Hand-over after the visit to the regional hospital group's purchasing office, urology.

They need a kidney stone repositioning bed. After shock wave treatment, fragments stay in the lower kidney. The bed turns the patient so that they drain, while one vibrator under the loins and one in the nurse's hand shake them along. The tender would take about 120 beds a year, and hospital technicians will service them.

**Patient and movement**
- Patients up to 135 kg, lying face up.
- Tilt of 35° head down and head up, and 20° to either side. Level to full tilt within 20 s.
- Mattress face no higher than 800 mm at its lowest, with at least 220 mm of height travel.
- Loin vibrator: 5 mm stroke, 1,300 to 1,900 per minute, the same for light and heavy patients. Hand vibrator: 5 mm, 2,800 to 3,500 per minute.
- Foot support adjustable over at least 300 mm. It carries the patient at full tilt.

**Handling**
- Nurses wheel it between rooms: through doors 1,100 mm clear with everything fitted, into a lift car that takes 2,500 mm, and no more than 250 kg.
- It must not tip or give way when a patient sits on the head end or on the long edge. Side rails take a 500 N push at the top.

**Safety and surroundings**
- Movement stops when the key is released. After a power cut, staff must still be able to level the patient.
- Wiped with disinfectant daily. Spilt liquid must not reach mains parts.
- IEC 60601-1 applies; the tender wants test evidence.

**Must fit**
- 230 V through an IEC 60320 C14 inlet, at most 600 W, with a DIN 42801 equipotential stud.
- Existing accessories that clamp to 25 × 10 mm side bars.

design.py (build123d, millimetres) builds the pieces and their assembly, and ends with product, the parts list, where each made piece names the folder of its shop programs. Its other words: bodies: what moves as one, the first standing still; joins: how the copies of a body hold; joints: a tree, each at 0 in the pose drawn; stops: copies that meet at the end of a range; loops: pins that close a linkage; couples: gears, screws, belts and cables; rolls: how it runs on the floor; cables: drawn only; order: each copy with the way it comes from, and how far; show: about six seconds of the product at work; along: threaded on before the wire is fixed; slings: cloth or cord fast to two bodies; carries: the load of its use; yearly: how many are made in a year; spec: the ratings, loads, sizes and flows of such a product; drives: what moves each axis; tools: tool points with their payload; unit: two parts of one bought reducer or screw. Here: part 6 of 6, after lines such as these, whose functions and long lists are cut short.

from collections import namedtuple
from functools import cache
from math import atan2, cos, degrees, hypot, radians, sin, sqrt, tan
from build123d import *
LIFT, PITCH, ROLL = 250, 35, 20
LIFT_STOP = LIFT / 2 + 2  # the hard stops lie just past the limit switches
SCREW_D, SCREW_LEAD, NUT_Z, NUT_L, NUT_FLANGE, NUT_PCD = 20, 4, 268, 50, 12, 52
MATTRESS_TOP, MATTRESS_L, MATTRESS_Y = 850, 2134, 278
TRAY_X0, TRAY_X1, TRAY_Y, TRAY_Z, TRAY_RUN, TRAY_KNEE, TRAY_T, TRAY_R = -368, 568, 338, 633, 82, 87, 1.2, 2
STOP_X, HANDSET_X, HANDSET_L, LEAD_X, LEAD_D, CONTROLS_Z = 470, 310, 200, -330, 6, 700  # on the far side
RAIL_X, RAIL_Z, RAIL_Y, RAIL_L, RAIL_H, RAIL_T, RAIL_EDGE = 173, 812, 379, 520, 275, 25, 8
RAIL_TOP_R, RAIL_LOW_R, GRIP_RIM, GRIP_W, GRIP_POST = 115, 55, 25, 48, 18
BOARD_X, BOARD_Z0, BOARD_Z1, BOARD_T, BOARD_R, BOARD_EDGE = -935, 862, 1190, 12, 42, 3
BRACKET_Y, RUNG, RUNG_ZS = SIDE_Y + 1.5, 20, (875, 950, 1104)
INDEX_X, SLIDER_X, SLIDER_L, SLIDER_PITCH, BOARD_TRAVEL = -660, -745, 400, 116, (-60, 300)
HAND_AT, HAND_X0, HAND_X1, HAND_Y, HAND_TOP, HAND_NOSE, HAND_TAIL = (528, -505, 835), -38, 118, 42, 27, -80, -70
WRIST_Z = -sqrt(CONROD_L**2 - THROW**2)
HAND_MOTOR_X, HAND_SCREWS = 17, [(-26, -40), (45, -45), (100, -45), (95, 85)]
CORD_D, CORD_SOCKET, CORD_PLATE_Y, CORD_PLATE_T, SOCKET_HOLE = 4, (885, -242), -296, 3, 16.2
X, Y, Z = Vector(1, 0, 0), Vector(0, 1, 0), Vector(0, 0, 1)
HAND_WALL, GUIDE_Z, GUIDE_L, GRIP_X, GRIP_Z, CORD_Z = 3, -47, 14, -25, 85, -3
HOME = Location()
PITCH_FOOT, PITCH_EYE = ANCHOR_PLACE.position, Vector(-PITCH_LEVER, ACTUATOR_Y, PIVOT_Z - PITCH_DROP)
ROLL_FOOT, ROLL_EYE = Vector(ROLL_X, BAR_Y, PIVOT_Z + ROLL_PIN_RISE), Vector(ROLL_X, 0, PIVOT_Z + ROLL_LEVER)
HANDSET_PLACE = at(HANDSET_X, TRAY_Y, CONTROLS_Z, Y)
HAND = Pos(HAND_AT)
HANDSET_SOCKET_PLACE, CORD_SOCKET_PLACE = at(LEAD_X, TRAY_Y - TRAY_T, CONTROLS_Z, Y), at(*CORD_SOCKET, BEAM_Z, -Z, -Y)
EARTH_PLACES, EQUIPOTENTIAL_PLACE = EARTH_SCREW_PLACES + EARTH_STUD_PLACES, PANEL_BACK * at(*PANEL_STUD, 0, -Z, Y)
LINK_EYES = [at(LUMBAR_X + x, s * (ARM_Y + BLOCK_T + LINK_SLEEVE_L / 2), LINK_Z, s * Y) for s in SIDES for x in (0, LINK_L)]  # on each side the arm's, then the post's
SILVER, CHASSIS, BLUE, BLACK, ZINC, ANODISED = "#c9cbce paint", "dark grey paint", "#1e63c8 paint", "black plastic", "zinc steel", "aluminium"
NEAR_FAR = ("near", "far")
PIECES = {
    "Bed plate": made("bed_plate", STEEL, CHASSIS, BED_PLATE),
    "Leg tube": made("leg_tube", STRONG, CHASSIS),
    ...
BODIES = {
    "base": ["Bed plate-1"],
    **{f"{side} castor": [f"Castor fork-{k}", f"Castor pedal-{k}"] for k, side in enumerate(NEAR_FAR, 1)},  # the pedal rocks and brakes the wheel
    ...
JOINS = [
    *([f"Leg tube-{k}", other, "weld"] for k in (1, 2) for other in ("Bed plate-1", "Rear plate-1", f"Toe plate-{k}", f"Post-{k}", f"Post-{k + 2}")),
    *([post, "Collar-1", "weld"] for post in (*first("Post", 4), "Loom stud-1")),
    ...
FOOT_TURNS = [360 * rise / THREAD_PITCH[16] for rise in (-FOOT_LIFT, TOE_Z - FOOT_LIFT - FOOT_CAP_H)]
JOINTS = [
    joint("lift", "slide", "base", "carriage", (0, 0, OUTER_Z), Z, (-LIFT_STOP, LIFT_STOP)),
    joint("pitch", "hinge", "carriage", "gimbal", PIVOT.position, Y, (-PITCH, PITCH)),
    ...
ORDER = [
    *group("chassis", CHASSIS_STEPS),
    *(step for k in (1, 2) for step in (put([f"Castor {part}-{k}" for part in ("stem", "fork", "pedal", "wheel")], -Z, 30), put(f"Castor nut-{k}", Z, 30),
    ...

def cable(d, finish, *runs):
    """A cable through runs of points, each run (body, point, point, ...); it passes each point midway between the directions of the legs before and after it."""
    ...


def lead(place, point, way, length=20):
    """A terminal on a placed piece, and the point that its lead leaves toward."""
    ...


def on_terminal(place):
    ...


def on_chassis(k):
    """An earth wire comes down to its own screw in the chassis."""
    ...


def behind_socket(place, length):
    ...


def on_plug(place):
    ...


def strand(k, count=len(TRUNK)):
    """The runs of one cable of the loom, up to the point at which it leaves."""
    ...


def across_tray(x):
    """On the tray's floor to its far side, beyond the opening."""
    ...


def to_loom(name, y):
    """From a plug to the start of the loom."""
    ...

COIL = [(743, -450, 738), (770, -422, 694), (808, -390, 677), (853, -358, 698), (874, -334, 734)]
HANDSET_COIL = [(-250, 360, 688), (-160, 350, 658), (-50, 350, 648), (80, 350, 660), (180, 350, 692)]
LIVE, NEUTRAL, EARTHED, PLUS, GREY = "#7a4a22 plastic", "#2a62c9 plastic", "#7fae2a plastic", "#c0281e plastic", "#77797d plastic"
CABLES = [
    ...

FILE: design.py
    cable(CORD_D, BLACK, ("top", *on_plug(CORD_SOCKET_PLACE), (882, -314, 740), *COIL[::-1], (712, -485, 800), *lead(HAND, (HAND_X1 + 14, 0, CORD_Z), X, 16)[::-1],
                          Vector(HAND_AT) + (HAND_MOTOR_X + 66, 0, CORD_Z))),
    cable(14, "black rubber", ("top", *COIL)),
    cable(4, GREY, to_loom("stop", -55), *strand(5), ("top", *across_tray(252), (330, 215, 655), (445, 228, 692), *lead(HOME, (STOP_X, TRAY_Y - 42, CONTROLS_Z), -Y, 30)[::-1])),
    cable(LEAD_D, GREY, to_loom("handset", 10), *strand(6),
          ("top", *across_tray(242), (230, 270, 641), (170, 305, 641), (120, 305, 641), (-150, 305, 641), (-200, 305, 641), (-290, 262, 672), *behind_socket(HANDSET_SOCKET_PLACE, 30))),
    cable(LEAD_D, GREY, ("top", *on_plug(HANDSET_SOCKET_PLACE), *HANDSET_COIL, *lead(HANDSET_PLACE, (-HANDSET_L / 2, 0, 10), -X, 12)[::-1])),
    cable(20, GREY, ("top", *HANDSET_COIL)),
    cable(3, EARTHED, ("base", *on_chassis(0)[::-1], (332, -125, 225)), *strand(7), ("top", (165, -228, 665), (186, -195, 720), (186, -173, 765), *on_terminal(EARTH_PLACES[5])[::-1])),
    cable(3, EARTHED, ("top", *on_terminal(EARTH_PLACES[6]), (308, -172, 765), (312, -190, 700), (334, -172, 648), *on_terminal(EARTH_PLACES[8])[::-1])),
]

product = {
    "name": "Kidney stone repositioning bed",
    "yearly": 120,
    "pieces": PIECES,
    "bodies": BODIES,
    "joins": JOINS,
    "joints": JOINTS,
    "loops": [{"between": ["pitch rod", "gimbal"], "at": list(PITCH_EYE), "axis": list(Y)},
              {"between": ["roll rod", "gimbal"], "at": list(ROLL_EYE), "axis": list(X)},
              *({"between": [f"{side} pad link", "lumbar pad"], "at": list(place.position), "axis": list(Y)} for side, place in zip(NEAR_FAR, LINK_EYES[::2])),
              {"between": ["conrod", "plunger"], "at": list(Vector(HAND_AT) + WRIST_Z * Z), "axis": list(X)}],
    "couples": [{"follows": "lift screw", "drive": "lift", "ratio": -360 / SCREW_LEAD, "between": ["Lift screw-1", "Lift nut-1"], "unit": True}],
    "stops": [{"joint": "lift", "at": -LIFT_STOP, "between": ["Outer tube-1", "Lift buffer-1"]}, {"joint": "lift", "at": LIFT_STOP, "between": ["Lift nut-1", "Stop collar-1"]},
              *({"joint": "footboard", "at": travel, "between": ["Slider-1", f"Slide stop-{k}"]} for k, travel in enumerate(BOARD_TRAVEL, 1)),
              *({"joint": f"{side} screw foot", "at": FOOT_TURNS[1], "between": [f"Foot cap-{k}", f"Toe plate-{k}"]} for k, side in enumerate(NEAR_FAR, 1))],
    "slings": [["Bellows-1", "base", "top"]],  # pleated fabric, clamped to both; it is never taut and stops nothing
    "rolls": {"along": list(X), "wheels": [[f"{side} {wheel.lower()}", f"{wheel}-{k}"] for k, side in enumerate(NEAR_FAR, 1) for wheel in ("Castor wheel", "Leg wheel")]},
    # Pitch: 10000 N each way on the lever's shortest arm of 109 mm; level, the arm is 138 mm. Roll: 6000 N on 76 mm. Lift: 11 N m on Tr20x4 at 35 %.
    # Pitch and roll have no brake of their own: their actuators' screws lock themselves
    "drives": [{"joint": "lift", "by": ["Lift motor-1", "Worm wheel-1"], "rated": 6000, "peak": 8000, "speed": 8, "brake": True},
               {"joint": "pitch", "by": ["Pitch actuator-1", "Pitch rod-1"], "rated": 1050, "peak": 1200, "speed": 2.5, "brake": True},
               {"joint": "side tilt", "by": ["Roll actuator-1", "Roll rod-1"], "rated": 440, "peak": 500, "speed": 3, "brake": True},
               {"joint": "lumbar vibrator", "by": ["Lumbar motor-1", "Lumbar armature-1"], "rated": 0.75, "peak": 2, "speed": 6 * 1900},
               {"joint": "hand vibrator", "by": ["Hand motor-1", "Hand armature-1"], "rated": 0.11, "peak": 0.3, "speed": 6 * 3500}],
    "tools": [{"on": "Mattress-1", "at": [0, 0, MATTRESS_TOP], "payload_kg": 135}],
    "carries": [{"on": ["Deck-1"], "newtons": 1350}],
    "cables": CABLES,
    "order": ORDER,
    "show": [{"move": {"lift": LIFT / 2}, "seconds": 1},
             {"move": {"pitch": PITCH, "lumbar vibrator": 1440, "hand vibrator": 2520}, "seconds": 1.2},
             {"move": {"side tilt": ROLL}, "seconds": 0.9},
             {"move": {"side tilt": -ROLL, "lumbar vibrator": 3600, "hand vibrator": 6120}, "seconds": 1.1},
             {"move": {"side tilt": 0, "pitch": -PITCH}, "seconds": 1.3},
             {"move": {"pitch": 0}, "seconds": 0.9},
             {"move": {"lift": -LIFT / 2}, "seconds": 0.9}],
    "spec": {"grams": 200000, "size": [2250, None, None], "volts": 230, "watts": 600,
             # The patient's moments on the two tilts, the patient seated on the head end, the feet on the footboard at full pitch, and a push on a side rail
             "loads": [{"joint": "pitch", "newton_metres": 560}, {"joint": "side tilt", "newton_metres": 230},
                       {"on": "Mattress-1", "newtons": 1350, "way": list(-Z), "at": [900, 0, MATTRESS_TOP]},
                       {"on": "Footboard-1", "newtons": 760, "way": list(-X), "at": [BOARD_X + BOARD_T, 0, RUNG_ZS[1]]},
                       {"on": "Side rail-1", "newtons": 500, "way": list(-Y), "at": [RAIL_X, -RAIL_Y, RAIL_Z + RAIL_H - GRIP_RIM / 2]}]},
}
